Hello,

We sell outdoor gear to hikers and travellers. They ask for a camera aircraft that they will really carry, so we want a foldable mini camera quadcopter. We plan on 300,000 a year.

Take-off mass, battery included, must be no more than 249 g, so that owners stay under the 250 g rules. It should hover for half an hour in still air. At full power we want a lift of at least 1.7 times its weight, so that it can climb and hold its place in gusts.

Folded, it must go into a jacket pocket: at most 155 x 100 x 65 mm, leaving the propeller blades out of the measure. Owners open and fold it by hand, without tools; please plan for 5,000 times. Once open, the arms must stay put at full power.

The picture matters most. The camera should look from straight down to 30 degrees above level. The picture must stay level while the aircraft leans up to 30 degrees to either side, and small swings of the nose, up to 15 degrees each way, should not show. Nor should the shake of the propellers.

It finds its place by satellite and sends its picture to a phone by radio. It charges through a standard USB-C socket and records on a microSD card. Owners carry spare batteries and change them in the field with bare hands.

It flies in dry weather from 0 to 40 °C, and takes off from paths and short grass.

Regards,
Product management, outdoor electronics

# The design

**What 249 g and half an hour ask for**

Each rotor carries 0.249 kg x 9.81 / 4 = 0.61 N in hover, and at least 1.04 N at full power. Ideal hover power falls as rotors grow: with 119 mm rotors it is 2.9 W each, with 100 mm ones 3.4 W. So I take the largest rotor that fits. The front and rear discs pass 128.1 - 118.6 = 9.5 mm apart, and the rear blades clear the body by 2.6 mm. Another 3 mm of radius would touch.

With losses and electronics I expect about 4.5 A at 7.7 V. Two 2,250 mAh pouch cells give 2.25 / 4.5 = 0.5 h. They weigh 72 g and the motors 29 g, so the structure must be thin.

**One tunnel as the backbone**

The battery could drop in from below, but its hatch would take the place of the main board, its heat sink and the downward sensors. I slide it in from the tail instead. Its tunnel is moulded into the middle frame and stiffens it. The motor driver and the satellite receiver lie on the roof, and the main board underneath. The cells have 1.7 to 2.3 mm above them to swell.

Frame and arms are glass-filled nylon, with walls of 0.85 and 0.9 mm. The top and belly covers are plain nylon at 0.8 mm. PC-ABS needs thicker walls to fill, and carbon fibre would screen the aerials.

**Folding four arms into a pocket**

The front arms swing back 113 degrees about vertical pivots, which brings their motors beside the rear half of the body. The rear arms could also turn about vertical axes, but their upright rotors would then hold the blades 36 mm up, level with the flanks, and push them outward. I use a horizontal axis, 27.5 degrees forward of abeam. Half a turn lays the rear motors upside down against the lower flanks, under the front hinges, with their blades below the belly.

Folded length is 138.8 mm, from nose to door lip. Width is 2 x (34.93 + 9.4) = 88.7 mm over the front pods. Height is 55.7 + 8 = 63.7 mm, from crown to feet, which reach 5.6 mm below the inverted hubs.

**Arms that stay open**

A friction hinge loosens as it wears. Each of my hinges has two steel face cams pressed together by a spring: 9 N/mm x 2.5 mm, or about 22 N. The ramps rise 0.8 mm in 24 degrees, or 1.9 mm per radian, so the arm is pressed on its stop with 22 x 1.9 = 42 mN m before friction. A front rotor's reaction peaks at 14. The pockets lie 8 degrees past both stops, so the cam stays on its ramp and takes up wear.

Thrust loads a front hinge with 1.2 N x 71 mm = 85 mN m. Two cross beams lead this moment from one side of the frame to the other. The 3 mm pivots are hard-anodised aluminium, as steel ones would weigh 2 g more. Even if one took the whole moment alone, it would see 85 N mm / 2.65 mm³ = 32 MPa, of about 500 that it bears. A hard landing asks more: 30 N on a foot would put 30 x 75 / 2.65 = 850 MPa on a pivot alone, so the share that barrel, plate and bridge take must be worked out before release. At the rear, thrust turns the arm against its open stop, so that stop is steel too.

**Rotors**

Each rotor sits directly on a bought outrunner with two miniature bearings. Hover takes 6 mN m against 8 rated. A thrust of 1.2 N takes 11 mN m at 12,700 rpm, against a peak of 14. A gearbox would add mass and noise for nothing.

The blades swing freely on posts, so they fold and give way to a knock. A blade of 0.8 g, centred 28 mm out, pulls with 21 N at 9,300 rpm, which holds it straight.

**A level, quiet picture**

Shifting the picture electronically would cost image area and couldn't look straight down. I hang the camera on three motorised axes:

- **Pan:** 20 degrees each way. The roll motor and the arm that carries it lie behind the axis, and ask for about 60 g mm x 9.81 x sin 30° = 0.3 mN m when the aircraft leans.
- **Roll:** 35 degrees each way. The tilt motor on one side, less the bearing on the other, asks for 24 g mm x 9.81 = 0.24 mN m.
- **Tilt:** 110 degrees down to 35 up. One millimetre of imbalance on a 7 g camera is 0.07 mN m.

I count on 2 mN m from each 12 x 6 mm motor. Even half of that would do, leaving lead stiffness aside. Hard stops lie 3 degrees beyond the pan and roll ranges.

Four silicone posts carry all this at about 65 Hz. Hover shakes at 9,300 / 60 = 155 Hz, of which about a fifth passes, damping aside.

**Current, heat and leads**

Full thrust draws about 13 A. With two battery blades to a pole, each would carry 6.5 A against 7 allowed, a thin margin that holds only if they share evenly. A hot contact could set the pack alight, so each pole has three blades: 13 / 3 = 4.3 A each. A corrugated aluminium sheet, 0.4 mm thick, takes the main board's heat to slots in the belly.

A front arm's six leads pass round the hinge barrel in one sleeve. Folding pushes 14 mm of it into a loop inside. The rear motor wires turn with the arm through a curved slot in the hinge ring.

**Making 300,000 a year**

Nearly all plastic pieces are injection moulded. Walls lean 0.5 to 1 degree, and edges where cavity and core shut on each other lean 3. The frame needs a long slide for tunnel and ports. The cams, with their ramps, are metal injection moulded in stainless 420 and hardened; milling 2.4 million of them would be slow. The hinge pivots are cold headed in aluminium 7075, then hardened and anodised, the heat sink is stamped, and the dampers are moulded in silicone. Motors, bearings, connectors, camera module and screws are bought.

**Assembly and service**

Each arm is built with its motor, and its hinge is closed on the bench. The arms go on the frame as units. Then come the driver board, satellite board and gimbal; the main board, heat sink and belly cover from below; the top cover; and last battery, door and rotors.

Blades come off with two screws a rotor. A leg or pod cap unscrews to bare the motor's screws. The motor leads are soldered, so changing an arm is a bench job.

**Check against the brief**

- **249 g:** at risk. The pieces come to about 242 g, and leads and board copper add some 7 g: 249 g on paper, with nothing to spare. Three choices save 6 g, without which it would miss. A 12 mm satellite aerial instead of an 18 mm one saves 5 x (1 - 12² / 18²) = 2.8 g but costs reception, and its lighter board stands on softer posts, 0.7 mm at the waist. A main board of 0.6 mm instead of 0.8 saves 1.2 g, and hinge pivots of aluminium instead of steel save 2 g. That leaves nothing for the 6 g of doubt in the bought masses: first articles must be weighed, and whatever the scales show above 249 g must come out. The other boards, at 0.8 mm, could give about 1 g of it.
- **Half an hour:** missed on paper, and to be tested. The estimate is 30 minutes to empty cells, with no landing reserve. Larger cells would add mass, so I ask the buyer: would 27 minutes do, with a tenth of the charge left to land? A tenth more current would make it under 25, so the hover current must be measured before any figure is promised.
- **Lift:** 4 x 1.2 / 2.44 = 1.97 times the weight at 7.7 V. That takes 11 mN m from motors rated at 8, so it is for bursts only. Even 1.7 times takes 9.5, and how long the windings bear that has to be worked out. Near an empty pack it is less, and to be tested.
- **Folded size:** met, at 139 x 89 x 64 mm without blades. A front rotor left straight along its arm reaches 38 mm past the tail, so the blades must be swung in.
- **Folding by hand:** met. The rear arms fold first, and an arm leaves its stop with about 1 N at the motor.
- **Arms at full power:** met on torque, at 42 mN m against 14. The 5,000 folds are to be tested, with an eye on the pivots' anodised skin.
- **Camera angles:** met in hover, at 110 down, 35 up, 35 in roll and 20 in pan. When the nose dips in forward flight, the upward reach falls by the same angle. Past 5 degrees of dip it misses the 30, so I ask the buyer whether hover alone will do. With the camera 30 degrees up, the tip of the nose stands about 52 degrees above level, so a picture taller than 44 degrees would show it; to be tested. The lens's angle isn't in the model yet: if it is taller, the lens or the nose must change. The motors' real torque wants measuring, as it may be half of what I count on.
- **Propeller shake:** to be tested.
- **Satellite and radio reception:** to be tested, with the 12 mm aerial.
- **USB-C and microSD:** met, both in the tail under the battery.
- **Battery change:** met. A snap door and a pinched latch need no tool.
- **0 to 40 °C:** to be tested, above all the processor at 40 °C on the ground, without rotor wash. The main board's rails carry up to 1.2 V x 1 A + 1.5 V x 0.5 A + 3.3 V x 0.7 A = 4.3 W, plus converter losses; the temperature that this gives needs a sum first.
- **Paths and short grass:** at risk. The camera's mount hangs 18 mm above the ground and the rear blades turn about 32 mm above it. Legs and belly feet 8 mm shorter would save about 1 g, but leave only 10 and 24 mm. A mown lawn of 30 mm still touches the camera's mount, so the start must be tried on one. Legs and feet 12 mm longer would just clear it, but make 76 mm folded against 65. Short grass stays open: either the feet must fold too, or the buyer must say whether a mat would do. The motor coils lie open to grit. To be tested.
- **Volume:** not shown yet. The processes suit 300,000 a year, but cavities, cycle times and assembly time are still to be planned; the tools are not costed.

design.py (build123d, millimetres) builds the pieces and their assembly, and ends with product, the parts list, where each made piece names the folder of its shop programs. Its other words: bodies: what moves as one, the first standing still; joins: how the copies of a body hold; joints: a tree, each at 0 in the pose drawn; stops: copies that meet at the end of a range; followers: pushed along until they touch; springs: their two ends; cables: drawn only; order: each copy with the way it comes from, and how far; show: about six seconds of the product at work; limbs: a latch, tab or flap that bends as part of its piece; yearly: how many are made in a year; spec: the ratings, loads, sizes and flows of such a product; drives: what moves each axis; tools: tool points with their payload; balances: it walks, flies, swims or balances. Part 1 of 4:

FILE: design.py
"""Foldable mini camera quadcopter, 249 g class. The nose points to -y, +x is port, the assembled legs and feet stand on z = 0."""

import functools
import math

from build123d import *


# ---------------------------------------------------------------- mouldings and screws
# The shells are nylon, which fills thinner than PC-ABS and keeps the aircraft under 250 g: glass-filled in frame and arms, plain in covers, door and battery case.
WALL, ARM_WALL, COVER_WALL = 0.85, 0.9, 0.8
DRAFT = 1.0
SHUT_OFF = 3  # lean of the edges along which a mould's cavity shuts on its core
SHUT_SLOPE = math.tan(math.radians(SHUT_OFF))
INSIDE_R = 0.5  # where two glass-filled walls meet
LEAD_IN = 0.3  # chamfer where a pin, cam or bearing enters
PILOT_14, CLEAR_14 = 1.1, 1.5  # holes for the 1.4 screws
PILOT_16, CLEAR_16 = 1.25, 1.8  # holes for the 1.6 screws
BOSS_D = 3.6

# ---------------------------------------------------------------- hull
# One row a station: y, then (x, z) of belly edge, chine, cove, cheek, seam, shoulder and deck edge, then the crown's z.
HULL = [
    (-75.5, (8, 38.8), (11, 38.9), (13, 39.1), (15.2, 39.6), (15.6, 45), (15.3, 46), (9, 46.5), 46.6),
    (-74.2, (8, 37.2), (11, 37.3), (14, 37.5), (17.4, 38.2), (17.8, 45), (17.5, 47.4), (10, 48.1), 48.3),
    (-68, (9, 34.2), (13, 34.3), (17, 34.6), (27.3, 35.8), (27.8, 45), (27.4, 47.7), (14, 49.7), 50.1),
    (-60, (9, 29.5), (14, 29.8), (18.5, 31), (28.2, 36), (28.7, 42.5), (27.9, 48.6), (15, 51.4), 51.8),
    (-51, (11, 21), (17.5, 22.5), (20, 27.8), (29.2, 36), (29.7, 42.5), (28.8, 49.6), (15, 52.8), 53.2),
    (-42, (15.5, 9.2), (20.2, 13.4), (21.3, 26), (30.1, 35.4), (30.6, 42.5), (29.7, 50.4), (15, 54), 54.4),
    (-27.5, (16.5, 8.6), (21.4, 13), (22.2, 26), (30.9, 35), (31.4, 42.5), (30.6, 51.4), (15, 54.8), 55.2),
    (-19, (17, 8.2), (21.9, 12.8), (22.6, 25), (23.2, 35), (23.5, 42.5), (22.7, 52), (15, 55.2), 55.6),
    (-14, (17, 8), (22, 12.6), (22.7, 21), (23, 25), (23.2, 28), (22.2, 52), (15, 55.3), 55.7),
    (6, (17, 7.4), (22, 12.3), (22.7, 21), (23, 25), (23.2, 28), (22, 52), (15, 55.3), 55.7),
    (14, (17, 7.1), (22, 12.1), (22.6, 18), (22.9, 22), (23.1, 24.5), (21.9, 51.9), (15, 55.2), 55.6),
    (42, (17, 6.2), (21.9, 11.4), (22.4, 18), (22.7, 22), (22.8, 24.5), (21.4, 51.2), (15, 54.2), 54.6),
    (56, (17, 6), (21.5, 11.2), (21.9, 18), (22.1, 22), (22.2, 24.5), (20.6, 50.6), (14.5, 52.8), 53.1),
    (61.4, (16.6, 6.8), (21.1, 11.6), (21.5, 18), (21.7, 22), (21.8, 24.5), (20, 48), (14, 49.8), 50),
    (62.5, (16.2, 7.7), (20.3, 12), (20.7, 18), (20.9, 22), (21, 24.5), (19.2, 46.4), (13.6, 47.9), 48.1),
]
HULL_BLENDS = (3, 3.5, 7, 2.4, 1.2, 1.8, 4, 9)
NOSE_Y, TAIL_Y, WING_Z = HULL[0][0], HULL[-1][0], HULL[-1][5][1]
# Rear shoulders, in plan at each height: z, y of the front root, then blend, front corner and rear corner, and y of the rear root.
SHOULDER = [
    (7.2, 23, (22, 25), (29, 30), (28.8, 39.5), 48),
    (11, 17, (23.4, 23), (32.4, 29), (32.6, 41.6), 54),
    (17, 8, (23.8, 18), (34, 32), (34, 41.8), 56.8),
    (WING_Z, 0, (24.2, 16.5), (35, 34), (35, 41.8), 57.4),
    (25.4, 0.5, (24, 16.7), (34.8, 34.1), (34.8, 41.7), 57.2),
    (25.7, 2.5, (23.6, 18), (29.6, 30), (24.8, 45), 54.5),  # the wing stays flat as far in as the rear rotor reaches
    (28.5, 7, (22.8, 19), (25.2, 30), (22.6, 45), 52),
    (35, 12, (20.6, 20), (21.8, 30), (21.4, 46), 50),
]
SHOULDER_X = 17
GATE_FLAT = 32.5  # on the frame's corner under the wing
BELLY_SEAM = 14.5
BELLY_HALF = 20.7
BELLY_WAIST, WAIST_HALF, WAIST_Z = (24, 50), 21.1, 10.9  # the shoulders come down beside the belly cover here; its half width and its rim between them
POCKET_Z = 8.2  # floor of the pockets behind the rear hinges
BAY_PLAN = [(17.3, -67.4), (19.3, -54), (19.3, -44)]
BAY_SIDE = [(-38.6, 0), (-38.6, 10), (-44.5, 19.5), (-48.5, 27), (-58, 29.8), (-70, 31), (-70, 0)]
COVER_SCREWS = [(23.3, -61.7, 42), (24.1, 44.5, 20.5)]  # x, y and z of the joint between the two bosses
EYE_AT, EYE_TURN, EYE_D = (22.3, -69.4, 40.6), 36, 6.4
CHEEK_SLIT = (23.6, 26.2, -39.2, -38.1)
TAIL_VENT = [(45, 46.6), (50.2, 46.6), (52, 40.2), (46.4, 40.2)]
VENT_MESH = (9, 8.4, 0.15)
PORT_PANEL = (16.5, 10.3)  # half width and lower edge
PORT_FACE = TAIL_Y - 0.25  # floor of the recess round the ports
USB_X, USB_DEPTH = 9, 7.35
CARD_X, CARD_Y, CARD_OFFSET = -6.4, 52.3, -0.4  # the socket's middle, and the card's from it
SEAM_TONGUES_Y = (-56, -9, 17)

# ---------------------------------------------------------------- belly cover
BELLY_SLOTS_X = [3.7 * (k - 2.5) for k in range(6)]
BELLY_SLOTS_Y = ((-35, -27), (-25.5, -17.5))
FLANK_RECESS = (-12.5, 22.5)
FLANK_SLOTS = ((-7, 3.5), (8.5, 18.5))
FLANK_DOT, BELLY_DOT = (-18, 10.6), (-7.6, 46.3)
FOOT_X, FOOT_Y = 17.4, 51
SENSOR_Y, SENSOR_X, SENSOR_SUNK = 35, 7.4, 0.3
BAR_Y, BAR_HALF, BAR_LAMPS_X = 52, 10.4, (3, 8)
BAR_SEAT, BUTTON_SEAT = 7.3, 9.2
BUTTON_AT, KEY_LEAF = (9.5, -12), 9.6
CHARGE_LAMPS_X, LAMP_HOLE, LAMP_PIN = (-11, -7, -3, 1), 1.3, 1
BELLY_SCREW = (16, 56.5)
BELLY_CLIP_Y, BELLY_CLIP_Z = -29, 20.4

# ---------------------------------------------------------------- battery, tunnel and door
PACK_Y = (-15.5, 57.8)  # where its taper and the tunnel's start, and its rear face
PACK_NOSE = -14.9  # short of the tunnel's end, which leaves the nylon room to swell
PACK_Z = 29.2
PACK_HALF = (18.5, 9.8)  # at its front; it grows with the tunnel's draft
PACK_R = 5
TUNNEL_TAPER, TUNNEL_WALL = 0.009, WALL
TUNNEL_Y = (-16.4, 50)
END_WINDOW = (1.5, 12)  # two in the tunnel's closed end; the gates of the battery's case lie behind the port one
GUIDE_H, GUIDE_END = 0.5, 35  # the rib on the tunnel's floor
WEB_Z = (22.2, 24.2)  # the web between tunnel and flank
SILL_Y, SILL_Z = 53, 17.3
PACK_HEAD = (13, 50.1, 44.4)  # half width, front face, top; the face stops the pack on the tunnel's rear bulkhead, right over the latch
PACK_LATCH_ROOT, PACK_LATCH_Y, PACK_LATCH_HALF, PACK_BARB = 42, 51.6, 5.6, 0.85
GRIP_Y, GRIP_Z = 61.3, 27  # end of the two ledges that the pack is pinched by, and top of the lower one
PACK_LATCH_WINDOW = 3.5  # half width, in the tunnel's floor
PACK_BOARD_Y = 55
CELL, CELL_Y, CELL_Z = (33, 67, 7.8), PACK_NOSE + 1, 20.9  # 1.7 to 2.3 stay free over the cells: they may swell by a tenth
DOOR_AXIS = (60.2, 48.2)
DOOR_Y, DOOR_NECK, DOOR_CHEEK, DOOR_RIM, DOOR_PIN_L = 58.9, 11, 3, 1, 30
CATCH_Y, CATCH_HALF, CATCH_BARB = 54.6, 4, 0.55

# ---------------------------------------------------------------- boards
MAIN_Z, MAIN_T, MAIN_HALF, MAIN_Y = 14.8, 0.6, 19, (-22.6, 61)
MAIN_SCREWS = [(16.2, -13), (16.2, 27)]
CAN_H, CAN_T, GAP_PAD_T = 1.9, 0.15, 0.75
CAN_FOOT, CAN_FOOT_INSET, CAN_RELIEF = 2, 2, 0.3  # a can's four feet: length, middle from the corner, height
RADIO_X = 9.2
CANS = [(33, 15.5, -0.25), (33, 13.5, 15.25)]  # width, length, y of the middle
SINK_T = 0.4
DRIVER_Z, DRIVER_T, DRIVER_HALF, DRIVER_Y = 43.2, 0.8, 17, (13.6, 48.6)
DRIVER_SCREWS = [(0, 16.4), (11, 44.6), (-11, 44.6)]
BLADE_PITCH, CONTACT_Z = 2, 41.9
FLEX_PLUG_X, FLEX_Y, DRIVER_FLEX_Y, FLEX_HALF = 14.6, 35, 28, 3  # the side flex's sockets, under the main board and on the driver board
BRACKET_Z, BRACKET_SCREW, BRACKET_TONGUE_T = 42.6, (18.2, -2.5), 1.05
SAT_MOUNTS = [(13.4, -11), (13.4, 6)]
SAT_T, SAT_HALF, SAT_Y = 0.8, 16, (-14, 9)
PLATE_T, DAMPER_H, DAMPER_NECK = 1.0, 2.9, 2.2
GIMBAL_WAIST, BOARD_WAIST = 1.4, 0.7  # of the dampers
SAT_Z = BRACKET_Z + PLATE_T + DAMPER_H

# ---------------------------------------------------------------- hinges
PIN_D = 3
PIN_BORE, PIVOT_HEAD, PIVOT_SLOT = PIN_D + 0.14, (4.4, 0.9), (0.6, 0.5)
CAM_D, CAM_HUB, CAM_T, CAM_LIFT = 7.2, 5.4, 1.4, 0.8
HINGE_END_PLAY = 0.2  # between the step in an arm's bore and the fixed cam; the spring takes it up
CAM_KEYS, CAM_PLAY = ((0, 32), (180, 20)), 0.05  # direction and half angle of the sliding cam's two radial keys; they go in one way only
CAM_TRACKS = ((0, 2.65, 3.5), (180, 1.6, 2.5))  # direction and radii of its two lobes; each has its own track, so a half turn doesn't repeat
CAM_TIP, CAM_RAMP = 5, 24  # half angle of a lobe's tip, and the angle that its helical ramps rise over
CAM_BIAS = 8  # the fixed cams' pockets lie so many degrees past both stops: the lobes stay on the ramps and press the arm home
CAM_RISE = CAM_LIFT * CAM_BIAS / CAM_RAMP
# 9 N/mm: 22 N on the seated cam. Lobes, keys and pivot run in silicone grease. The arm is pressed on its stop with 0.04 N m and leaves it at 0.06,
# over twice a front rotor's reaction and the arm's drag, and 1 N at the motor.
SPRING_D, SPRING_WIRE, SPRING_FITTED, SPRING_FREE = 5.2, 0.7, 5.3, 7.8
FRONT_PIVOT, FRONT_SWEEP, FRONT_FOLD = (26.5, -29), 26, 112.8
SHELF_Z, HINGE_PLATE_T = 35.9, 1.2
BRIDGE_LEG, BRIDGE_T, BRIDGE_SEAT, PIVOT_POCKET = (-5.2, 5), 2.2, 1.6, 1.2
BRIDGE_SCREW_L, PLATE_HEEL = 20, -9.4
BEAM_Y, BEAM_Z, BEAM_T = 2.9, 26, 1.3  # two cross beams join the front hinges: their distance from the pivots, underside, and thickness at the foot
BARREL_Z, BARREL_D = (37.2, 47), 9.6
BRIDGE_Z = BARREL_Z[1] + 0.1
FRONT_PIN_L = BRIDGE_Z + PIVOT_POCKET - SHELF_Z
FRONT_CAM_Z, FRONT_CAM_TURN = 38.8, FRONT_SWEEP - FRONT_FOLD / 2
REAR_PIVOT, REAR_SWEEP, REAR_FOLD = (28.3, 33, 15), 27.5, 180
RING_R, RING_T, RING_BACK, RING_HALF = 6.9, 1.4, 0.9, 6.6
RING_SCREW, RING_FOOT = (-3.2, 3.3), (-3.6, -2.6)
RING_TAB = (4.2, 6.83, 4.5)  # inner edge, underside and reach of the two stops; thrust holds a rear arm against the open one
WIRE_SLOT, SLEEVE_HALF, SLEEVE_X = (4.55, 5.75), 17, (-2, 2.6)  # radii, half angle, ends
REAR_CAM_X, REAR_PIN_L, ROOT_SCREW_X = 2.3, 13.6, 11

# ---------------------------------------------------------------- arms and rotors
FRONT_MOTOR, REAR_MOTOR = (88, -64, 36.3), (83.5, 64, 13.3)  # the motors' seats; the rear blades run 2.6 clear of the body, and 1.6 when they droop
POD_R, POD_BORE, POD_RIM, POD_FLOOR = 9.4, 8.3, 3.7, 1.2
FRONT_POD_Z, REAR_POD_Z = 30.3, 4.3
DISC_R, DISC_T, DISC_SEAT, POD_SCREW_R = 8.2, 1.1, 1.5, 6.8
DISC_FLAT = 7.7  # on the disc of a leg or a cap, which leaves room for the gate's vestige
BAR_HALF_WIDTH = 3.8
FRONT_BAR = [(5, 37.3, 46.9), (9.5, 37.3, 46.9), (14.5, 33.6, 47.8), (55, 30.9, 43.2), (60.5, 30.6, 39.8), (64.5, 30.6, 39.8)]  # x, underside, top
REAR_BAR = [  # y, rear and front face, underside, top
    (-6.8, 1.5, 10.5, -2.1, 2.1), (-4.9, 1.5, 12.2, -5.2, 5.2), (-1.9, 1.5, 13.3, -6.8, 6.8), (7, 1.5, 16.6, -6.8, 6.8), (14, 5.6, 19.2, -7.1, 6.5),
    (37, 19.8, 28.3, -8.7, 5.4), (43.4, 23.9, 32.4, -9.2, 1.6), (49, 27.5, 36, -9.4, 1.6),
]
GROUND_Z = -8  # under the legs' pads and the belly's feet; the camera's mount clears it by 18, the rear blades by 32
LEG = [(GROUND_Z + 0.5, 2.09, 6.1, 4), (GROUND_Z + 1.6, 1.89, 6.5, 4.4), (24, 1.55, 9.6, 5), (31.4, 1.45, 10.6, 5.2), (37.4, 1.6, 10.3, 5)]  # z, inner and outer face from the shaft, half width
LEG_TURN = 22  # ahead of the arm's line
LAMP_Z, LAMP_W, LAMP_H = 31.2, 6.2, 9.4
MOTOR_H, BELL_R, MOTOR_BOLTS = 10.7, 8.5, 3.3
BLADE_PIVOT, BLADE_BOSS_H, POST_D, BELL_BOSS_H = 4.25, 5.1, 3.8, 0.7
BLADE_PLAY, BLADE_END_PLAY = 0.1, 0.2  # on its post, across and along: at rest it droops by 1.7 degrees at most
ROTOR_PITCH, CONING = 66, 2
BLADE = [  # radius, chord, thickness at the crest and at the trailing edge
    (5.6, 4, 1.6, 1.2), (9, 5, 1.5, 0.7), (14, 11, 1.2, 0.25), (21, 15.4, 1.1, 0.25), (33, 14.6, 1, 0.25), (48, 10.8, 0.9, 0.25), (56, 8, 0.85, 0.25), (59.3, 5.6, 0.85, 0.25),
]
BLADE_WEB, BLADE_BEVEL = 0.85, 1  # the section keeps the thickness that the melt needs, and runs out to its edge in a short bevel
BLADE_Z, HUB_D, HUB_H = 4.1, 13, 3.1
ROTOR_TURN = 29

# ---------------------------------------------------------------- gimbal
TILT_Y, TILT_Z = -56.5, 19
CAMERA_HALF, CAMERA_R, CAMERA_FRONT, CAMERA_SPLIT = 9.8, 8.6, -9.2, 3.4
WINDOW = (14, 11.4, 3.4)  # width, height, corner radius
GLASS_T, GLASS_SUNK = 0.4, 0.2  # the glass lies in a recess of the shell, and the bezel sits on what stands out
HOUSING_R, HOUSING_X = 8.8, (10.2, 14.6, 16.8)
FORK_BACK = (10.9, 12.3)
FORK_CHEEK = [(0, -HOUSING_R + 0.7), (FORK_BACK[1], -5.6), (FORK_BACK[1], 5.6), (0, HOUSING_R - 0.7)]
GM_D, GM_H, GM_SPIGOT, GM_FLAT, GM_STATOR_BOLT, GM_ROTOR_BOLT = 12, 6, 4.4, 1.8, 4.4, 3.6  # gimbal motors
PAN_ARM_Z, PAN_ARM_T = 38, 1.4
PAN_STOP, ROLL_STOP = 23, 38  # the hard stops, each way
STOP_RIB, STOP_RIB_R = (2, 6.6, 8), 0.5  # on the pan arm, behind its motor: half width, front and back; its corners
GM_GRIP = PLATE_T  # under every gimbal screw's head, which leaves 1.5 of thread in the motor
LEDGE_Z = 40.1
GIMBAL_MOUNTS = [(11.5, -65.6), (12, -31)]
LINER_SCREW = (24.7, -46)
GRILLE_Y, GRILLE_PITCH = -34.4, 3
CARRIER_Z = LEDGE_Z + PLATE_T + DAMPER_H
GIMBAL_BOARD = (20, 19, -40, 0.8)  # width, length, y of the middle, thickness
GIMBAL_BOARD_Z, GIMBAL_BOARD_SCREW = CARRIER_Z + 3.2, (7.6, -47.1)


# ================================================================ shapes that the pieces share
def polar(r, degrees):
    return r * math.cos(math.radians(degrees)), r * math.sin(math.radians(degrees))


def turned(point, degrees):
    c, s = polar(1, degrees)
    return point[0] * c - point[1] * s, point[0] * s + point[1] * c


def between(table, at):
    """The row of a table that lies at that first value."""
    a, b = next(((a, b) for a, b in zip(table, table[1:]) if at <= b[0]), table[-2:])
    return [u + (v - u) * (at - a[0]) / (b[0] - a[0]) for u, v in zip(a, b)]


def mirrored(half):
    """An outline that is symmetric about x = 0, from its right half."""
    return [*half, *((-x, y) for x, y in half[::-1] if x)]


def both(*shapes):
    return [*shapes, *(s.mirror(Plane.YZ) for s in shapes)]


def oblong(x0, x1, y0, y1):
    return [(x0, y0), (x1, y0), (x1, y1), (x0, y1)]


def brick(x0, x1, y0, y1, z0, z1):
    return Solid.make_box(x1 - x0, y1 - y0, z1 - z0, Plane((x0, y0, z0)))


def drawn(axis, u, v, w):
    """A point from its two coordinates across an axis (x before y before z) and the one along it."""
    return Vector({"x": (w, u, v), "y": (u, w, v), "z": (u, v, w)}[axis])


def peg(u, v, start, end, d, draft=DRAFT, axis="z"):
    """A round boss or hole of diameter d at its start, narrowing by the draft toward its end."""
    a, b = drawn(axis, u, v, start), drawn(axis, u, v, end)
    plane, high = Plane(a, z_dir=b - a), abs(end - start)
    return Solid.make_cone(d / 2, d / 2 - high * math.tan(math.radians(draft)), high, plane) if draft else Solid.make_cylinder(d / 2, high, plane)


def well(x, y, mouth, floor, d):
    """A round pocket along z whose wall is rounded into its floor."""
    room = peg(x, y, mouth, floor, d)
    return room.fillet(INSIDE_R, room.edges().group_by(Axis.Z)[-(floor > mouth)])


def cove(corners, a, b, r=INSIDE_R):
    """The round in a square inside corner that runs through these points; its two faces leave it along a and b."""
    a, b, sections = Vector(a), Vector(b), []
    for corner in corners:
        p = Vector(corner) - (a + b) * 0.02
        arc = Edge.make_three_point_arc(p + a * r, p + (a + b) * r * (1 - math.sqrt(0.5)), p + b * r)
        sections.append(Wire([arc, *Wire.make_polygon([p + b * r, p + b * r - a * 0.15, p - (a + b) * 0.15, p + a * r - b * 0.15, p + a * r], close=False).edges()]))
    return Solid.make_loft(sections, ruled=True)


def pilot(x, y, mouth, end, d):
    """The cored hole of a thread-forming screw."""
    return peg(x, y, mouth, end, d + 0.07, 0.7)


def funnel(u, v, mouth, way, d, axis="z"):
    """The lead-in of a hole that goes from its mouth along the axis (way 1) or against it (-1)."""
    return peg(u, v, mouth - 0.05 * way, mouth + (LEAD_IN + 0.05) * way, d + 2 * LEAD_IN + 0.1, 45, axis)


def outline(points, at, r=0, grow=0, axis="z"):
    """A polygon across an axis, grown all round, with corners of radius r."""
    pts = [Vector(p) for p in points]
    way = math.copysign(1, sum(a.cross(b).Z for a, b in zip(pts, pts[1:] + pts[:1])))
    corners = []
    for before, p, after in zip(pts[-1:] + pts, pts, pts[1:] + pts[:1]):
        a, b = (p - before).normalized(), (after - p).normalized()
        out = (Vector(a.Y, -a.X) + Vector(b.Y, -b.X)) * (way / (1 + a.dot(b)))
        convex, half = math.copysign(1, a.cross(b).Z * way), math.radians(a.get_angle(b)) / 2
        radius = r and min(r, 0.48 * min((p - before).length, (after - p).length) / math.tan(half)) + grow * convex
        p += out * grow
        corners.append([drawn(axis, q.X, q.Y, at) for q in (p - a * radius * math.tan(half), p - out.normalized() * convex * radius * (1 / math.cos(half) - 1), p + b * radius * math.tan(half))])
    edges = []
    for corner, following in zip(corners, corners[1:] + corners[:1]):
        edges += ([Edge.make_three_point_arc(*corner)] if r else []) + [Edge.make_line(corner[2], following[0])]
    return Wire(edges)


def slab(points, start, end, r=0, draft=0, axis="z", grow=0):
    """A polygon drawn out along an axis, narrowing by the draft toward its end."""
    first = outline(points, start, r, grow, axis)
    if not draft:
        return Solid.extrude(Face(first), drawn(axis, 0, 0, end - start))
    return Solid.make_loft([first, outline(points, end, r, grow - abs(end - start) * math.tan(math.radians(draft)), axis)], ruled=True)


def sector(r0, r1, start, end, x0, x1):
    """A part of a ring about the x axis; its angles count from +y toward +z."""
    return Solid.revolve(Face(outline(oblong(x0, x1, r0, r1), 0)), end - start, Axis.X).rotate(Axis.X, start)


def sculpt(rings, blends, bend):
    """A solid lofted through flat polygons. Each corner is rounded over its blend, and each kink from ring to ring over bend."""
    def rounded(ring):
        out = []
        for k, (p, r) in enumerate(zip(ring, blends)):
            a, b = (p + (q - p) * min(r / (q - p).length, 0.45) for q in (ring[k - 1], ring[(k + 1) % len(ring)]))
            out += [a, (a + b) / 4 + p / 2, b]
        return out

    rings = [rounded([Vector(p) for p in ring]) for ring in rings]
    poles, knots, run = [rings[0]], [0, 0, 0], 0
    for k, (a, b) in enumerate(zip(rings, rings[1:])):
        step = sum((q - p).length for p, q in zip(a, b)) / len(a)
        cut = min(bend / step, 0.45)
        t0, t1 = cut * (k > 0), 1 - cut * (k < len(rings) - 2)
        poles += [[p + (q - p) * ((t0 + t1) / 2) for p, q in zip(a, b)], b]
        knots += [run + step * t for t in (t0, t1) if 0 < t < 1]
        run += step
    rails = [Edge.make_bspline(line, knots + [run] * 3, 2) for line in zip(*poles)]
    faces = []
    for k in range(0, len(rails), 3):
        faces += [Shell.make_loft([Wire([e]) for e in rails[k:k + 3]]).face(), Face.make_surface_from_curves(rails[k + 2], rails[(k + 3) % len(rails)])]
    ends = [Plane(r[0], z_dir=(r[len(r) // 3] - r[0]).cross(r[2 * len(r) // 3] - r[0])) for r in (rings[0], rings[-1])]
    rims = [Wire([min(f.edges(), key=lambda e: abs(end.to_local_coords(e @ 0.5).Z)) for f in faces]) for end in ends]
    return Solid(Shell(faces + [Face(rim) for rim in rims])).fix()


# ================================================================ the hull and what is cut from it
@functools.cache
def hull(wall=0.0):
    """The skin of the body, or the room that lies a wall further in."""
    rings = [[Vector(x, row[0], z) for x, z in mirrored([*row[1:8], (0, row[8])])] for row in HULL]
    if wall:
        outer, rings = rings[1:-1], []
        for i, ring in enumerate(outer):
            near = [r for r in outer[max(i - 1, 0):i + 2] if r is not ring]
            rings.append([])
            for k, p in enumerate(ring):
                a, b = (Vector(-e.Z, 0, e.X).normalized() for e in (p - ring[k - 1], ring[(k + 1) % len(ring)] - p))
                sa, sb = (min(max(math.hypot(1, n.dot(r[k] - p) / (r[k].Y - p.Y)) for r in near), 1.7) for n in (a, b))
                rings[-1].append(p + (a * sa + b * sb) * (wall / (1 + a.dot(b))))
    return sculpt(rings, [b - 0.4 * wall for b in HULL_BLENDS + HULL_BLENDS[6::-1]], 2.5)


def belly_z(y):
    return between([(row[0], row[1][1]) for row in HULL], y)[1]


def seam_at(y):
    """Half width and height of the hull at the top cover's seam."""
    return between([(row[0], *row[5]) for row in HULL], y)[1:]


def seam_line():
    return [(-90, HULL[0][5][1]), *((row[0], row[5][1]) for row in HULL[2:4] + HULL[7:11]), (80, HULL[-1][5][1])]


def below_seam():
    return slab([*seam_line(), (80, -20), (-90, -20)], -50, 50, axis="x")


def flared(left, right, bottom, top):
    """A notch whose sides lean outward from its floor."""
    lean = (top - bottom) * SHUT_SLOPE
    return [(left, bottom), (right, bottom), (right + lean, top), (left - lean, top)]


def waist_notch(x):
    """Over the belly cover's rim, beside the port shoulder."""
    return slab(flared(*BELLY_WAIST, WAIST_Z, 20), x, 45, axis="x")


def port_notch():
    return slab(flared(-PORT_PANEL[0], PORT_PANEL[0], PORT_PANEL[1], 20), 60, 75, axis="y")


def belly_zone():
    """All that belongs to the belly cover."""
    return brick(-40, 40, -60, 70, -5, BELLY_SEAM).cut(*both(brick(WAIST_HALF, 45, *BELLY_WAIST, -6, WAIST_Z), waist_notch(WAIST_HALF)), port_notch())


def door_zone(gap=0.0):
    """The tail, but for the top cover's two cheeks, which are round about the door's pin."""
    cheeks = both(peg(*DOOR_AXIS, DOOR_NECK + gap, 40, 2 * (DOOR_CHEEK - gap), 0, "x"), brick(DOOR_NECK + gap, 40, 50, 71, DOOR_AXIS[1], 61))
    return brick(-30, 30, DOOR_Y - gap, 70, SILL_Z + 0.2 - gap, 60).cut(*cheeks)


REAR_HINGE = Location(REAR_PIVOT, (0, 0, -REAR_SWEEP))


def on_rear_hinge(along, across):
    x, y = turned((along, across), -REAR_SWEEP)
    return REAR_PIVOT[0] + x, REAR_PIVOT[1] + y


@functools.cache
def shoulder():
    """The port rear shoulder: a wing over the arm's root, and the slanted face that the arm turns on."""
    rings = [[(x, y, z) for x, y in ((SHOULDER_X, front), *corners, (SHOULDER_X, rear))] for z, front, *corners, rear in SHOULDER]
    root = slab(oblong(0, 20, -30, 20), WING_Z - REAR_PIVOT[2], -20, draft=-0.6)
    return sculpt(rings, (0.5, 5, 3, 1.6, 0.5), 1.6).cut(REAR_HINGE * root)


@functools.cache
def skin():
    return hull().fuse(*both(shoulder()))


def shoulder_room():
    """The pocket behind the port rear hinge, open at the top."""
    rings = [[(x, y, z) for x, y in ((19, 25.6 - front), on_rear_hinge(-RING_BACK - lean, -9 - front), on_rear_hinge(-RING_BACK - lean, rear), corner, (21.5, aft), (19, aft))]
             for z, lean, front, rear, corner, aft in ((POCKET_Z, 0.15, -2.2, 4.4, (28.2, 39), 44.2), (11.6, 0, -0.6, 7, (30.4, 41.2), 48.8), (17, 0, -0.2, 7.8, (31, 42.4), 51.2), (25, 0, 0, 8, (31.2, 42.8), 51.6))]
    return Solid.make_loft([Wire.make_polygon(r) for r in rings], ruled=True)


def pocket_mouth(grow=0.0):
    """All that lies inboard of the port pocket's open side, which leans from the floor's edge to the tunnel's flank."""
    edge = [(WAIST_HALF - 0.02 + grow - (z - POCKET_Z) * SHUT_SLOPE, z) for z in (POCKET_Z - 0.2, WEB_Z[1])]
    return slab([(18, edge[0][1]), *edge, (18, edge[1][1])], BELLY_WAIST[0], SILL_Y - 1.2, axis="y")


def ring_notch(start, end, play=0.0):
    """The plate on a rear hinge ring's back; with play, its notch in the shoulder."""
    return slab(flared(-RING_HALF - play, RING_HALF + play, RING_FOOT[0], WING_Z - REAR_PIVOT[2] + (2.5 if play else -0.1)), start, end, axis="x")


def cap_room():
    """The hollow under the port shoulder's cap in the top cover."""
    low = [(19, 25.6), (25.4, 26.4), (25.8, 34), (22.8, 44), (19, 52)]
    rings = [[(x, y, z) for x, y in plan] for z, plan in ((23, low), (WING_Z + 0.2, low), (28.2, [(19, 26), (23, 27), (23.2, 33), (21.3, 43), (19, 50)]))]
    return Solid.make_loft([Wire.make_polygon(r) for r in rings], ruled=True)


def board_room():
    """The room under the tunnel, open toward the belly."""
    return slab(mirrored([(BELLY_HALF, TUNNEL_Y[0] - 1.5), (BELLY_HALF, BELLY_WAIST[1]), (20.1, TAIL_Y - 1.2)]), 4, WEB_Z[0], draft=0.6, grow=0.05)


def web_window():
    """Between two of the seam's tongues the port flank stands free of the tunnel, and air rises from the main board."""
    return slab(oblong(20.05, 30, SEAM_TONGUES_Y[1] + 1.5, SEAM_TONGUES_Y[2] - 1.5), WEB_Z[1] + 0.5, BELLY_SEAM - 0.2, draft=SHUT_OFF)


def tunnel_section(y, grow, flare=0.0):
    """The battery's section, grown all round; its flanks flare toward the floor."""
    section = mirrored([(PACK_HALF[0] + flare, PACK_Z - PACK_HALF[1]), (PACK_HALF[0], PACK_Z + PACK_HALF[1])])
    return outline(section, y, PACK_R, grow + (y - PACK_Y[0]) * TUNNEL_TAPER, "y")


def tunnel(y0, y1, grow, flare=0.0):
    return Solid.make_loft([tunnel_section(y, grow, flare) for y in (y0, y1)], ruled=True)


def pack_floor(y):
    return PACK_Z - PACK_HALF[1] - (y - PACK_Y[0]) * TUNNEL_TAPER


def tunnel_room():
    """The battery's way, rounded into the closed end."""
    room = tunnel(PACK_Y[0] - 0.1, 66, 0.2)
    return room.fillet(TUNNEL_WALL / 2, room.edges().group_by(Axis.Y)[0])


def tunnel_coves():
    """The rounds where the port web meets the tunnel and the flank, before and behind its window, and where the sill meets the tunnel's floor."""
    spans = ((TUNNEL_Y[0] - 0.1, SEAM_TONGUES_Y[1] + 1.2), (SEAM_TONGUES_Y[2] - 1.2, BELLY_WAIST[0] + 1.4))
    above = [cove([(PACK_HALF[0] + TUNNEL_WALL + 0.34 + (y - PACK_Y[0]) * TUNNEL_TAPER, y, WEB_Z[1]) for y in span], (1, 0, 0), (0, 0, 1)) for span in spans]
    below = [cove([(BELLY_HALF - 0.13, y, WEB_Z[0]) for y in span], (-1, 0, 0), (0, 0, -1)) for span in spans]
    sill = [(x, SILL_Y - 1.13, pack_floor(SILL_Y - 1.2) - TUNNEL_WALL - 0.17) for x in (PACK_LATCH_WINDOW + 0.3, PACK_HALF[0] - PACK_R)]
    return [*above, *below, cove(sill, (0, -1, 0), (0, 0, -1))]


def tunnel_mouth():
    """The lead-in from the sill to the tunnel's floor."""
    return Solid.make_loft([tunnel_section(SILL_Y - 0.6, 0.1), tunnel_section(SILL_Y + 0.05, 0.55)], ruled=True)


def guide_rib():
    """It follows the tunnel's floor, and runs out to a ramped point."""
    rows = ((PACK_Y[0] - 0.5, 0.65, GUIDE_H), (GUIDE_END - 9, 0.4, GUIDE_H), (GUIDE_END, 0.1, -0.05))
    return Solid.make_loft([outline(oblong(-half, half, pack_floor(y) - 0.6, pack_floor(y) - 0.2 + high), y, axis="y") for y, half, high in rows], ruled=True)


def tunnel_face(low, high):
    """The tunnel's closed end between two heights, as (y, z); it leans by its draft, and further under the web."""
    return [(TUNNEL_Y[0] - 0.35 + (z - WEB_Z[0]) * (0.011 if z > WEB_Z[0] else SHUT_SLOPE), z) for z in (low, WEB_Z[0], high)]


def sill_well():
    return slab(oblong(-19.7, 19.7, SILL_Z, 30), SILL_Y, 66, 1, -0.6, "y")


def bay():
    """The opening for the gimbal under the nose."""
    return [slab(mirrored(BAY_PLAN), 5, 37, 2.5), slab(BAY_SIDE, -25, 25, 2, axis="x")]


def arm_slot(gap=0.06, way=-1, level=39):
    """The port front arm's way through the wall, with its gap at that level; it widens toward the seam. In the frame, its front end is the arm's stop."""
    face = FRONT_MOTOR_AT[1] - BAR_HALF_WIDTH - gap
    stop = [(FRONT_PIVOT[0] + x, FRONT_PIVOT[1] + y) for x, y in (turned((at, face), -FRONT_SWEEP) for at in (3, 14))]
    return slab([*stop, (40, -19.1), (21.8, -19.1), (21.8, -25)], SHELF_Z, BRIDGE_Z + 0.45, draft=way * SHUT_OFF, grow=way * (level - SHELF_Z) * SHUT_SLOPE)


def cover_slot():
    return arm_slot(0.5, 1, seam_at(FRONT_PIVOT[1])[1])


FRONT_MOTOR_AT = turned((FRONT_MOTOR[0] - FRONT_PIVOT[0], FRONT_MOTOR[1] - FRONT_PIVOT[1]), FRONT_SWEEP)
REAR_MOTOR_AT = turned((REAR_MOTOR[0] - REAR_PIVOT[0], REAR_MOTOR[1] - REAR_PIVOT[1]), REAR_SWEEP)
EYE = Location(EYE_AT, (0, 0, EYE_TURN))


def eye_pocket():
    """The recess in the port corner of the nose: its floor faces forward and outward, and it opens straight ahead."""
    corners = [(-3.7, 3.3, -1.3, 0.012), (3.9, 3.3, 0.02, 0.012), (3.9, -2, 0.02, -0.3), (2, -3.5, -0.1, -0.7), (-1.6, -3.5, -0.4, -0.7), (-3.7, -1.5, -1.3, -0.2)]  # place on the floor, and flare
    floor = [(EYE * Pos(u, 0, v)).position for u, v, _, _ in corners]
    mouth = [p + Vector(dx, -1, dz) * (p.Y + 77) for p, (_, _, dx, dz) in zip(floor, corners)]
    return Solid.make_loft([Wire.make_polygon(floor), Wire.make_polygon(mouth)], ruled=True)


def eye_seat():
    return peg(EYE_AT[0] - 0.3, EYE_AT[2], -72, -64.8, 3.1, 0, "y")


def lattice():
    """Windows in the tunnel's floor and roof, but for the places of the bosses."""
    rows = range(-11, 40, 9)
    columns = [(x - 2.7, x + 2.7) for x in (3.5, 10.5)]
    floor = [oblong(*xs, y, y + 7.4) for xs in columns for y in rows] + [oblong(14.8, 18, y, y + 7.4) for y in rows if all(abs(y + 3.7 - at) > 6.5 for _, at in MAIN_SCREWS)]
    roof = [oblong(*xs, y, y + 7.4) for xs, (_, at) in zip([*columns, (14.8, 18)], (DRIVER_SCREWS[0], DRIVER_SCREWS[1], BRACKET_SCREW)) for y in rows if abs(y + 3.7 - at) > 6]
    return both(*(slab(plan, 15, 23, 0.8, 0.6) for plan in floor), *(slab(plan, 42, 35, 0.8, 0.6) for plan in roof))


def end_windows():
    """In the tunnel's closed end, with a post between them."""
    return both(slab(oblong(*END_WINDOW, PACK_Z - 7.5, PACK_Z + 7.5), PACK_Y[0], TUNNEL_Y[0] - 1, 2, DRAFT, "y"))


def port_holes():
    """USB-C mouth (8.94 x 3.26 over its shell), microSD slot (12.4 x 2) with a notch for the fingernail, and the recess round both."""
    card = CARD_X + CARD_OFFSET
    return [slab(oblong(USB_X - 4.6, USB_X + 4.6, MAIN_Z - 3.4, MAIN_Z + 0.1), 60.5, 64, 1.5, axis="y"), slab(oblong(card - 6.2, card + 6.2, MAIN_Z - 1.9, MAIN_Z + 0.1), 60.5, 64, 0.6, axis="y"),
            slab(oblong(card - 3.6, card + 3.6, MAIN_Z - 3.4, MAIN_Z - 0.2), 60.5, 64, 1.5, axis="y"), slab(oblong(0.9 - PORT_PANEL[0], PORT_PANEL[0] - 0.9, PORT_PANEL[1] + 0.5, MAIN_Z + 0.8), PORT_FACE, 64, 1, axis="y")]


def catch_windows():
    """In the sill: the window that the door's barb drops into, the one behind the bar that holds it, the bar's lead-in, and room for a fingernail."""
    half = CATCH_HALF + 0.3
    ramp = [(CATCH_Y + 0.2, SILL_Z), (CATCH_Y + 1.6, SILL_Z - 0.85), (TAIL_Y - 1.3, 15.95), (64, 15.9), (64, 18), (CATCH_Y + 0.2, 18)]
    return [brick(-half, half, SILL_Y + 0.1, CATCH_Y, 15, 18), brick(-half, half, CATCH_Y + 1.6, TAIL_Y - 1.3, 15, 18), slab(ramp, -half, half, axis="x"), brick(-9, 9, 59.8, 64, SILL_Z - 0.9, 18)]


def beam_arch(grow=0.0):
    """The opening under the cross beams of the front hinges."""
    legs = [(19.2 - (z - BELLY_SEAM) * SHUT_SLOPE, z) for z in (5, BEAM_Z - 4)]
    return slab(mirrored([*legs, (15, BEAM_Z)]), FRONT_PIVOT[1] - BEAM_Y - 2, FRONT_PIVOT[1] + BEAM_Y + 2, axis="y", grow=grow)


def seam_tongue(y):
    """It rises from the frame's port wall, and its chamfered tip leads the top cover home."""
    x, z = seam_at(y - 1.5)
    x -= COVER_WALL + 0.15
    profile = [(x - 1.1, z - 12), (x + 0.6, z - 12), (x + 0.6, z), (x, z), (x - 0.06, z + 0.9), (x - 0.5, z + 1.8), (x - 0.95, z + 1.8)]
    return slab(profile, y - 1.5, y + 1.5, axis="y") & brick(0, 40, -80, 80, WEB_Z[1] - 0.5, 50)


def counterbores():
    return both(*(peg(x, y, z - 1.2, 5, 3.3, -0.6) for x, y, z in COVER_SCREWS))


@functools.cache
def make_middle_frame():
    px, py = FRONT_PIVOT
    legs = [(px + BRIDGE_LEG[0], py + s * BRIDGE_LEG[1]) for s in (-1, 1)]
    ring_screws = [on_rear_hinge(RING_SCREW[0], s * RING_SCREW[1]) for s in (-1, 1)]
    foot_z = REAR_PIVOT[2] + RING_FOOT[0]
    (fx, fy, fz), (rx, ry, rz) = COVER_SCREWS
    with BuildPart() as frame:
        # the skin between the two covers, hollowed for the gimbal, the hinges and the main board
        add(skin() & below_seam().cut(belly_zone()))
        add(hull(WALL) & slab([(NOSE_Y + 2, 0), *tunnel_face(0, WEB_Z[1]), (TUNNEL_Y[1] + 2, WEB_Z[1]), (TUNNEL_Y[1] + 2, 50), (NOSE_Y + 1.3, 50)], -40, 40, axis="x"), mode=Mode.SUBTRACT)
        add([board_room(), *both(shoulder_room(), pocket_mouth(0.02) & brick(0, 30, 0, 60, BELLY_SEAM - 1, WEB_Z[0] - 1), hull(WALL) & web_window())], mode=Mode.SUBTRACT)
        # battery tunnel, its sill and its rear bulkhead
        add(tunnel(TUNNEL_Y[0] - 1, TUNNEL_Y[1], TUNNEL_WALL + 0.2, 0.2) & slab([*tunnel_face(10, 45), (70, 45), (70, 10)], -30, 30, axis="x"))
        add(tunnel(TUNNEL_Y[1] - 1, SILL_Y, TUNNEL_WALL + 0.17) & brick(-30, 30, 40, 70, 10, 24))
        add(slab(mirrored([(21, SILL_Y - 1.2), (20.5, TAIL_Y - 1)]), 24, MAIN_Z + MAIN_T, draft=0.6))
        add(slab(mirrored([(19.4, 35), (19, 42), (17, 46.2), (9.2, 46.2), (9.4, 39)]), TUNNEL_Y[1], TUNNEL_Y[1] - 2, axis="y") & slab([(TUNNEL_Y[1] - 1.4, 34), (55, 34), (55, 47), (TUNNEL_Y[1] - 1.2, 47)], -25, 25, axis="x"))
        # bosses on the skin's inside, the ledges for the belly cover's clips, the seam's tongues and the eyes' backing
        inside = [peg(fx, fy, fz, 28, 5.1, -DRAFT), peg(*LINER_SCREW, LEDGE_Z, 26, BOSS_D, -DRAFT), *(peg(x, y, SHELF_Z, BELLY_SEAM, BOSS_D, -0.6) for x, y in legs),
                  peg(px, py, SHELF_Z, 26, 6.6, -DRAFT), slab(oblong(19.35, 23, legs[0][1], legs[1][1]), BELLY_CLIP_Z, BELLY_SEAM, draft=0.6), *map(seam_tongue, SEAM_TONGUES_Y),
                  below_seam() & slab([(14.2, -74.6), (29, -74.6), (29, -63.8), (23, -63.8), (21, -66.6), (14.2, -72)], 46, 30, draft=-DRAFT)]
        add(both(*(hull(WALL / 2) & boss for boss in inside)))
        # the cross beams tie posts and pivot bosses together, and lead one front arm's moment into the other's: 30 N on each foot
        add([(hull(WALL / 2) & slab(oblong(-35, 35, y - BEAM_T / 2, y + BEAM_T / 2), BELLY_SEAM, SHELF_Z, draft=0.5)).cut(beam_arch()) for y in (py - BEAM_Y, py + BEAM_Y)])
        add(both(shoulder() & peg(rx, ry, rz, 8, 5.4, -DRAFT).cut(REAR_HINGE * brick(-1, 9, -20, 20, -20, 20)), *(REAR_HINGE * slab(oblong(RING_SCREW[0] - 1.6, -0.6, y - 1.6, y + 1.6), RING_FOOT[0], 8 - REAR_PIVOT[2], 1.2, -DRAFT) for y in (-RING_SCREW[1], RING_SCREW[1]))))
        # board bosses above and below the tunnel, and a rib that takes the push on the side flex's socket
        add(slab(oblong(13.55, 14.45, DRIVER_FLEX_Y - 2, DRIVER_FLEX_Y + 2), DRIVER_Z, 39, draft=-DRAFT))
        add([peg(x, y, DRIVER_Z, 39, BOSS_D, -DRAFT) for x, y in DRIVER_SCREWS] + both(peg(*BRACKET_SCREW, BRACKET_Z, 36, 3.2, -DRAFT)))
        add(both(*(peg(x, y, MAIN_Z + MAIN_T, 20, 3.2, -DRAFT) for x, y in MAIN_SCREWS)))
        add(both(*(slab(oblong(x, 21, y - 0.5, y + 0.5), 23, 17, draft=DRAFT) & slab([(x + 1, 17.5), (x + 3.9, 22.4), (x + 1, 22.4)], y - 1, y + 1, axis="y") for x, y in MAIN_SCREWS)))
        add([tunnel_room(), tunnel_mouth(), sill_well(), door_zone(0.2), *bay()], mode=Mode.SUBTRACT)
        add([guide_rib(), *both(*tunnel_coves())])
        # the ways of the arms
        add(both(arm_slot(), REAR_HINGE * ring_notch(-RING_BACK - 0.4, 0.3, 0.1), brick(GATE_FLAT, 40, 35, 50, 5, 30)), mode=Mode.SUBTRACT)
        # eyes, cheek slits, ports, lattice and the slots for the battery's latch and the door's catch
        add(both(eye_pocket(), eye_seat(), slab(oblong(*CHEEK_SLIT), 20, 34, 0.5)), mode=Mode.SUBTRACT)
        add([*port_holes(), *lattice(), *end_windows(), brick(-PACK_LATCH_WINDOW, PACK_LATCH_WINDOW, PACK_LATCH_Y - 2.7, PACK_LATCH_Y + 0.1, 15, 19.6), *catch_windows()], mode=Mode.SUBTRACT)
        # screw holes
        add(counterbores() + both(*(peg(x, y, z + 1, z - 2, CLEAR_16, 0) for x, y, z in COVER_SCREWS), peg(*BELLY_SCREW, 15, 18, CLEAR_16, 0)), mode=Mode.SUBTRACT)
        add(both(peg(px, py, SHELF_Z + 1, SHELF_Z - PIVOT_HEAD[1] - 0.2, PIVOT_HEAD[0] + 0.3), peg(px - 0.6, py, SHELF_Z, SHELF_Z - 2.4, 3.2), pilot(*LINER_SCREW, LEDGE_Z + 1, LEDGE_Z - 4.7, PILOT_16), *(peg(x, y, SHELF_Z + 0.1, BRIDGE_Z + BRIDGE_SEAT - BRIDGE_SCREW_L - 0.7, PILOT_16 + 0.08, 0.5) for x, y in legs),
                 *(pilot(x, y, foot_z + 1, foot_z - 3.55, PILOT_14) for x, y in ring_screws), *(pilot(x, y, 15, 21, PILOT_14) for x, y in MAIN_SCREWS),
                 pilot(*BRACKET_SCREW, BRACKET_Z + 1, BRACKET_Z - 3.7, PILOT_14)) + [pilot(x, y, 44, 39, PILOT_16) for x, y in DRIVER_SCREWS], mode=Mode.SUBTRACT)
    return frame.part


def door_pin_hole():
    """The port one: tight in the cheek, and a funnel through the skin."""
    return peg(*DOOR_AXIS, DOOR_NECK, 16, 0.99, 0, "x").fuse(peg(*DOOR_AXIS, 22, DOOR_PIN_L / 2 - 0.6, 1.75, 3, "x"))


def tail_vents():
    return both(slab(TAIL_VENT, 19, 25, 0.7, axis="x"))


@functools.cache
def make_top_cover():
    (fx, fy, fz), (rx, ry, rz) = COVER_SCREWS
    with BuildPart() as cover:
        add(skin().cut(below_seam()))
        add([hull(COVER_WALL), *both(cap_room())], mode=Mode.SUBTRACT)
        # screw bosses, and the cheeks that carry the door's pin
        add(both(hull(WALL / 2) & peg(fx, fy, fz, 52, BOSS_D - 0.2, -DRAFT), shoulder() & peg(rx, ry, rz, 27.9, BOSS_D - 0.2, -DRAFT)))
        add(both(hull(WALL / 2) & slab(oblong(DOOR_NECK + 0.3, DOOR_PIN_L / 2, DOOR_AXIS[0] - 1.6, 62), DOOR_AXIS[1] - 1.5, 53, draft=-DRAFT)))
        add([door_zone(0.2), *both(cover_slot()), *tail_vents(), *both(door_pin_hole())], mode=Mode.SUBTRACT)
        add(both(*(pilot(x, y, z - 1, z + 4.6, PILOT_16) for x, y, z in COVER_SCREWS)), mode=Mode.SUBTRACT)
    return cover.part


def make_vent_mesh():
    """Black fabric behind a tail vent, along x; its weave is left off"""
    length, high, thick = VENT_MESH
    with BuildPart() as mesh:
        with BuildSketch(Plane.YZ):
            RectangleRounded(length, high, 0.8)
        extrude(amount=thick / 2, both=True)
    return mesh.part

def flank_recess(backing=0.0):
    """The recess in the port chine of the belly cover, or the pad behind it."""
    y, half = sum(FLANK_RECESS) / 2, (FLANK_RECESS[1] - FLANK_RECESS[0]) / 2
    chine = Location((19.7, y, belly_z(y) + 2.6), (-1.6, 0, 0)) * Rot(0, 135, 0)
    if backing:
        return chine * slab(oblong(-2.8, 2.8, -half, half), -0.8 - backing, 0.5, 2.3, -46, grow=0.5)
    return chine * Solid.make_loft([outline(oblong(-2.1, 2.8, -half, half), -0.8, 2.3), outline(oblong(-5.2, 3.3, -half - 1, half + 1), 2, 2.9)], ruled=True)


def flank_holes():
    return both(*(slab([(a, belly_z(a) + 2.5), (b, belly_z(b) + 2.5), (b, belly_z(b) + 4.1), (a, belly_z(a) + 4.1)], 15, 25, 0.4, axis="x") for a, b in FLANK_SLOTS), peg(*FLANK_DOT, 16, 25, 1.4, 0, "x"))


def foot_window():
    return slab(oblong(FOOT_Y - 1.9, FOOT_Y + 1.9, GROUND_Z + 2.4, 5.6), 25, FOOT_X - 2.4, 0.9, 0.6, "x")


def sensor_dish(backing=0.0):
    """The shallow recess round the downward sensors, or the pad behind it."""
    plan, place = oblong(-SENSOR_X - 4, SENSOR_X + 4, -4, 4), Location((0, SENSOR_Y, belly_z(SENSOR_Y) + SENSOR_SUNK), (-1.8, 0, 0))
    return place * slab(plan, backing, 0.2 if backing else -1, 3.8, -45, grow=backing / 2)


def button_outline():
    return oblong(BUTTON_AT[0] - 3.6, BUTTON_AT[0] + 3.6, BUTTON_AT[1] - 2.7, BUTTON_AT[1] + 2.7)


@functools.cache
def make_belly_cover():
    with BuildPart() as cover:
        add(skin() & belly_zone() & slab([(-60, 0), (TAIL_Y - 0.25, 0), (TAIL_Y - 0.01, 15), (-60, 15)], -40, 40, axis="x"))
        add(hull(COVER_WALL) & slab([(-60, 0), (TAIL_Y - 1.5, 0), (TAIL_Y - 1.2, 16), (-60, 16)], -40, 40, axis="x"), mode=Mode.SUBTRACT)
        # feet, the backing of the recesses, screw bosses, clips and the seats of button, light guide and light bar
        foot = sculpt([[(FOOT_X + x, FOOT_Y + y, z) for x, y in oblong(-w, w, -l, l)] for z, w, l in ((GROUND_Z, 1.1, 3.2), (GROUND_Z + 0.6, 1.6, 4), (5, 2, 6), (10, 2.2, 9.6))], [1] * 4, 1)
        add(both(foot.cut(hull(WALL / 2)), hull(WALL / 2) & flank_recess(WALL), peg(*BELLY_SCREW, MAIN_Z, 6.7, BOSS_D - 0.2, -DRAFT)) + [sensor_dish(WALL)])
        clip = [(18.1, 10.6), (20.7, 13.6), (20.7, BELLY_SEAM), (19.25, BELLY_SEAM), *((x, BELLY_CLIP_Z + z) for x, z in ((19.3, 0.05), (19.85, 0.05), (19.85, 0.4), (19.1, 1.9), (18.35, 1.9)))]
        add(both(slab(clip, BELLY_CLIP_Y - 2, BELLY_CLIP_Y + 2, axis="y") & slab(oblong(15, 25, BELLY_CLIP_Y - 1.7, BELLY_CLIP_Y + 1.7), 10, 24, draft=DRAFT)))
        add([brick(-13.4, 16, BUTTON_AT[1] - 3.9, BUTTON_AT[1] + 3.9, 8.6, BUTTON_SEAT), brick(-12, 12, BAR_Y - 2.6, BAR_Y + 2.6, 6.6, BAR_SEAT)])
        add([*bay(), *both(flank_recess(), waist_notch(19), slab([(WAIST_HALF - 0.02, WAIST_Z), (WAIST_HALF - 0.14, 5), (22, 5), (22, WAIST_Z)], *BELLY_WAIST, axis="y")), *flank_holes()], mode=Mode.SUBTRACT)
        add(both(slab(oblong(16.4, WAIST_HALF - 1, BELLY_WAIST[0] + 2, BELLY_WAIST[1] - 8), 8.1, 12, 0.8, -DRAFT)), mode=Mode.SUBTRACT)  # cored beside the shoulders
        # vents, lamp holes and the windows of the downward sensors
        add([slab(oblong(x - 0.8, x + 0.8, *span), 5, 12, 0.7) for x in BELLY_SLOTS_X for span in BELLY_SLOTS_Y], mode=Mode.SUBTRACT)
        add([slab(button_outline(), 5, 12, 2.5, grow=0.15), slab(oblong(-BAR_HALF, BAR_HALF, BAR_Y - 1.2, BAR_Y + 1.2), 4, 12, 1, grow=0.05), *(peg(x, BUTTON_AT[1], 5, 12, LAMP_HOLE, 0) for x in CHARGE_LAMPS_X)], mode=Mode.SUBTRACT)
        add([sensor_dish(), peg(*BELLY_DOT, 5, 12, 1.4, 0), peg(0, SENSOR_Y, 5, 12, 3.4, 0), *both(peg(SENSOR_X, SENSOR_Y, 5, 12, 6.2, 0))], mode=Mode.SUBTRACT)
        add(both(pilot(*BELLY_SCREW, MAIN_Z + 1, MAIN_Z - 4.6, PILOT_16), foot_window()), mode=Mode.SUBTRACT)
    return cover.part


def door_room(wall):
    """The hull's room, set back to a wall from the tail's face."""
    return hull(wall).translate((0, TAIL_Y - WALL - HULL[-2][0], 0))


@functools.cache
def make_battery_door():
    y, z = DOOR_AXIS
    with BuildPart() as door:
        add(hull() & door_zone())
        add(door_room(DOOR_RIM), mode=Mode.SUBTRACT)
        # knuckle, and the top edge rounded about the pin
        add(door_room(0.6) & slab([(y - 1.8, z - 1.75), (63, z - 1.95), (63, z + 3), (y - 1.8, z + 3)], -DOOR_NECK, DOOR_NECK, 1.3, axis="x"))
        add(slab([(y - 2.3, z + 0.8), (y - 1.8, z + 0.8), (y - 0.8, z + 1.8), (y + 1, z + 2), (y + 1, z + 4), (y - 2.3, z + 4)], -20, 20, axis="x"), mode=Mode.SUBTRACT)
        # two ribs run down from the knuckle
        add(both(slab([(y + 0.2, z - 1.5), (y + 0.4, 40), (TAIL_Y - 0.6, 32), (TAIL_Y - 0.6, z - 1.5)], DOOR_NECK - 1.6, DOOR_NECK - 0.8, axis="x")))
        # catch: a tapered nylon tongue whose barb drops into the sill; its 45 degree back lets go at a pull of about 6 N
        hem, crest = SILL_Z + 0.2, SILL_Z - CATCH_BARB
        barb = [(CATCH_Y + 0.18, hem), (CATCH_Y - CATCH_BARB - 0.02, crest), (CATCH_Y - 0.85, crest), (CATCH_Y - 1.3, SILL_Z), (CATCH_Y - 1.3, hem + 0.5), (CATCH_Y + 0.2, hem + 0.68)]
        add(slab([(61.8, hem), *barb, (61.8, hem + 0.9)], -CATCH_HALF, CATCH_HALF, axis="x"))
        add(slab([(62.2, hem), (63.3, hem), (63.3, hem + 0.9), (62.2, hem + 2.1)], -6, 6, axis="x"))
        add(both(peg(y, z, DOOR_NECK + 0.1, 0, 1.3, 0.5, "x")), mode=Mode.SUBTRACT)
    return door.part


def make_nose_eye():
    """A blind, dark lens dome in a ring, on a square plate with a stem; the port eye, turned over, is the starboard one."""
    with BuildPart() as eye:
        with BuildSketch(Plane.XY):
            with BuildLine():
                Polyline((0, 0), (2.6, 0), (2.5, -1.3), (2.1, -1.35), (1.7, -1.1), (1.3, -1.1))
                RadiusArc((1.3, -1.1), (0.3, -1.5), 2)
                Polyline((0.3, -1.5), (0, -1.5), (0, 0))
            make_face()
        revolve(axis=Axis.Y)
        add(slab(oblong(-EYE_D / 2, EYE_D / 2, -EYE_D / 2, EYE_D / 2), 0, -1.05, 2.4, axis="y"))
        add(peg(-0.3, 0, -3, 3.2, 3, 0, "y").rotate(Axis.Z, -EYE_TURN) & brick(-5, 5, -0.3, 9, -5, 5))
    return eye.part


def make_light_bar():
    with BuildPart() as bar:
        add(slab(oblong(-BAR_HALF, BAR_HALF, -1.2, 1.2), 0, -1.7, 1))
        add(slab(oblong(-BAR_HALF - 1.2, BAR_HALF + 1.2, -2.2, 2.2), 0, 1, 1))
        add([peg(x, 0, 1, 6.2, 2.2) for x in BAR_LAMPS_X])  # light pipes
    return bar.part


def make_light_guide():
    with BuildPart() as guide:
        add(slab(oblong(CHARGE_LAMPS_X[0] - 1.6, CHARGE_LAMPS_X[-1] + 1.6, -1.5, 1.5), 0, 1, 0.8))
        add([peg(x, 0, 0, -1.2, LAMP_PIN, 0) for x in CHARGE_LAMPS_X] + [peg(x, 0, 1, 4.4, 1.8) for x in CHARGE_LAMPS_X])
    return guide.part


def make_power_button():
    """The key, its plunger, and a leaf whose far end is bonded to the belly cover."""
    with BuildPart() as button:
        add(slab(oblong(-3.6, 3.6, -2.7, 2.7), 1.1, -1.2, 2.5))
        add(slab([(1.2, 2), (-1.2, 2), (-1.2, 3), (-KEY_LEAF, 3), (-KEY_LEAF, 2.4), (-13, 2.4), (-13, 4.2), (1.2, 4.2)], 0.1, 1.1))
        add([brick(-13, -KEY_LEAF, 2.4, 4.2, 0, 0.1), peg(0, 0, 1, 3.7, 1.8)])
    return button.part


# ================================================================ arms
def pod(x, y, bottom, seat):
    """The round end of an arm, widest near its foot."""
    top = seat + POD_RIM
    profile = [(0, bottom), (POD_R - 0.5, bottom), (POD_R, bottom + 0.8), (POD_R - 0.15, top), (0, top)]
    return Solid.revolve(Face(outline(profile, 0, axis="y")), 360, Axis.Z).rotate(Axis.Z, 100).translate((x, y, 0))


def pod_room(x, y, bottom, seat):
    return well(x, y, bottom - 0.1, seat - POD_FLOOR, 2 * DISC_R + 0.2)


def motor_holes(x, y, seat):
    """The motor's recess, its three screw holes and the vent under its shaft."""
    bolts = [peg(x + u, y + v, seat + 1, seat - 2, CLEAR_14, 0) for u, v in (polar(MOTOR_BOLTS, a) for a in (60, 180, 300))]
    return [well(x, y, seat + POD_RIM + 0.1, seat, 2 * POD_BORE), peg(x, y, seat + 1, seat - 2, 3, 0), *bolts]


def pod_seats(x, y, bottom, seat, screws, posts):
    """Two screw bosses and two posts that the pod's disc lies on, by their angles."""
    spots = [(POD_SCREW_R, a, 3) for a in screws] + [(POD_BORE - 0.6, a, 1.6) for a in posts]
    return [peg(x + polar(r, a)[0], y + polar(r, a)[1], bottom + DISC_SEAT, seat - 0.5, d, -DRAFT) for r, a, d in spots]


def pod_pilots(x, y, bottom, screws):
    return [pilot(x + u, y + v, bottom + DISC_SEAT - 0.5, bottom + DISC_SEAT + 3.5, PILOT_14) for u, v in (polar(POD_SCREW_R, a) for a in screws)]


LEG_SCREWS, CAP_SCREWS = (90, 270), (0, 180)


def cam_plan():
    """The sliding cam's two keys, as wedges about z; their flanks are radial."""
    return [[polar(r, at + s * half) for r, s in ((2, -1), (4.4, -1), (4.4, 1), (2, 1))] for at, half in CAM_KEYS]
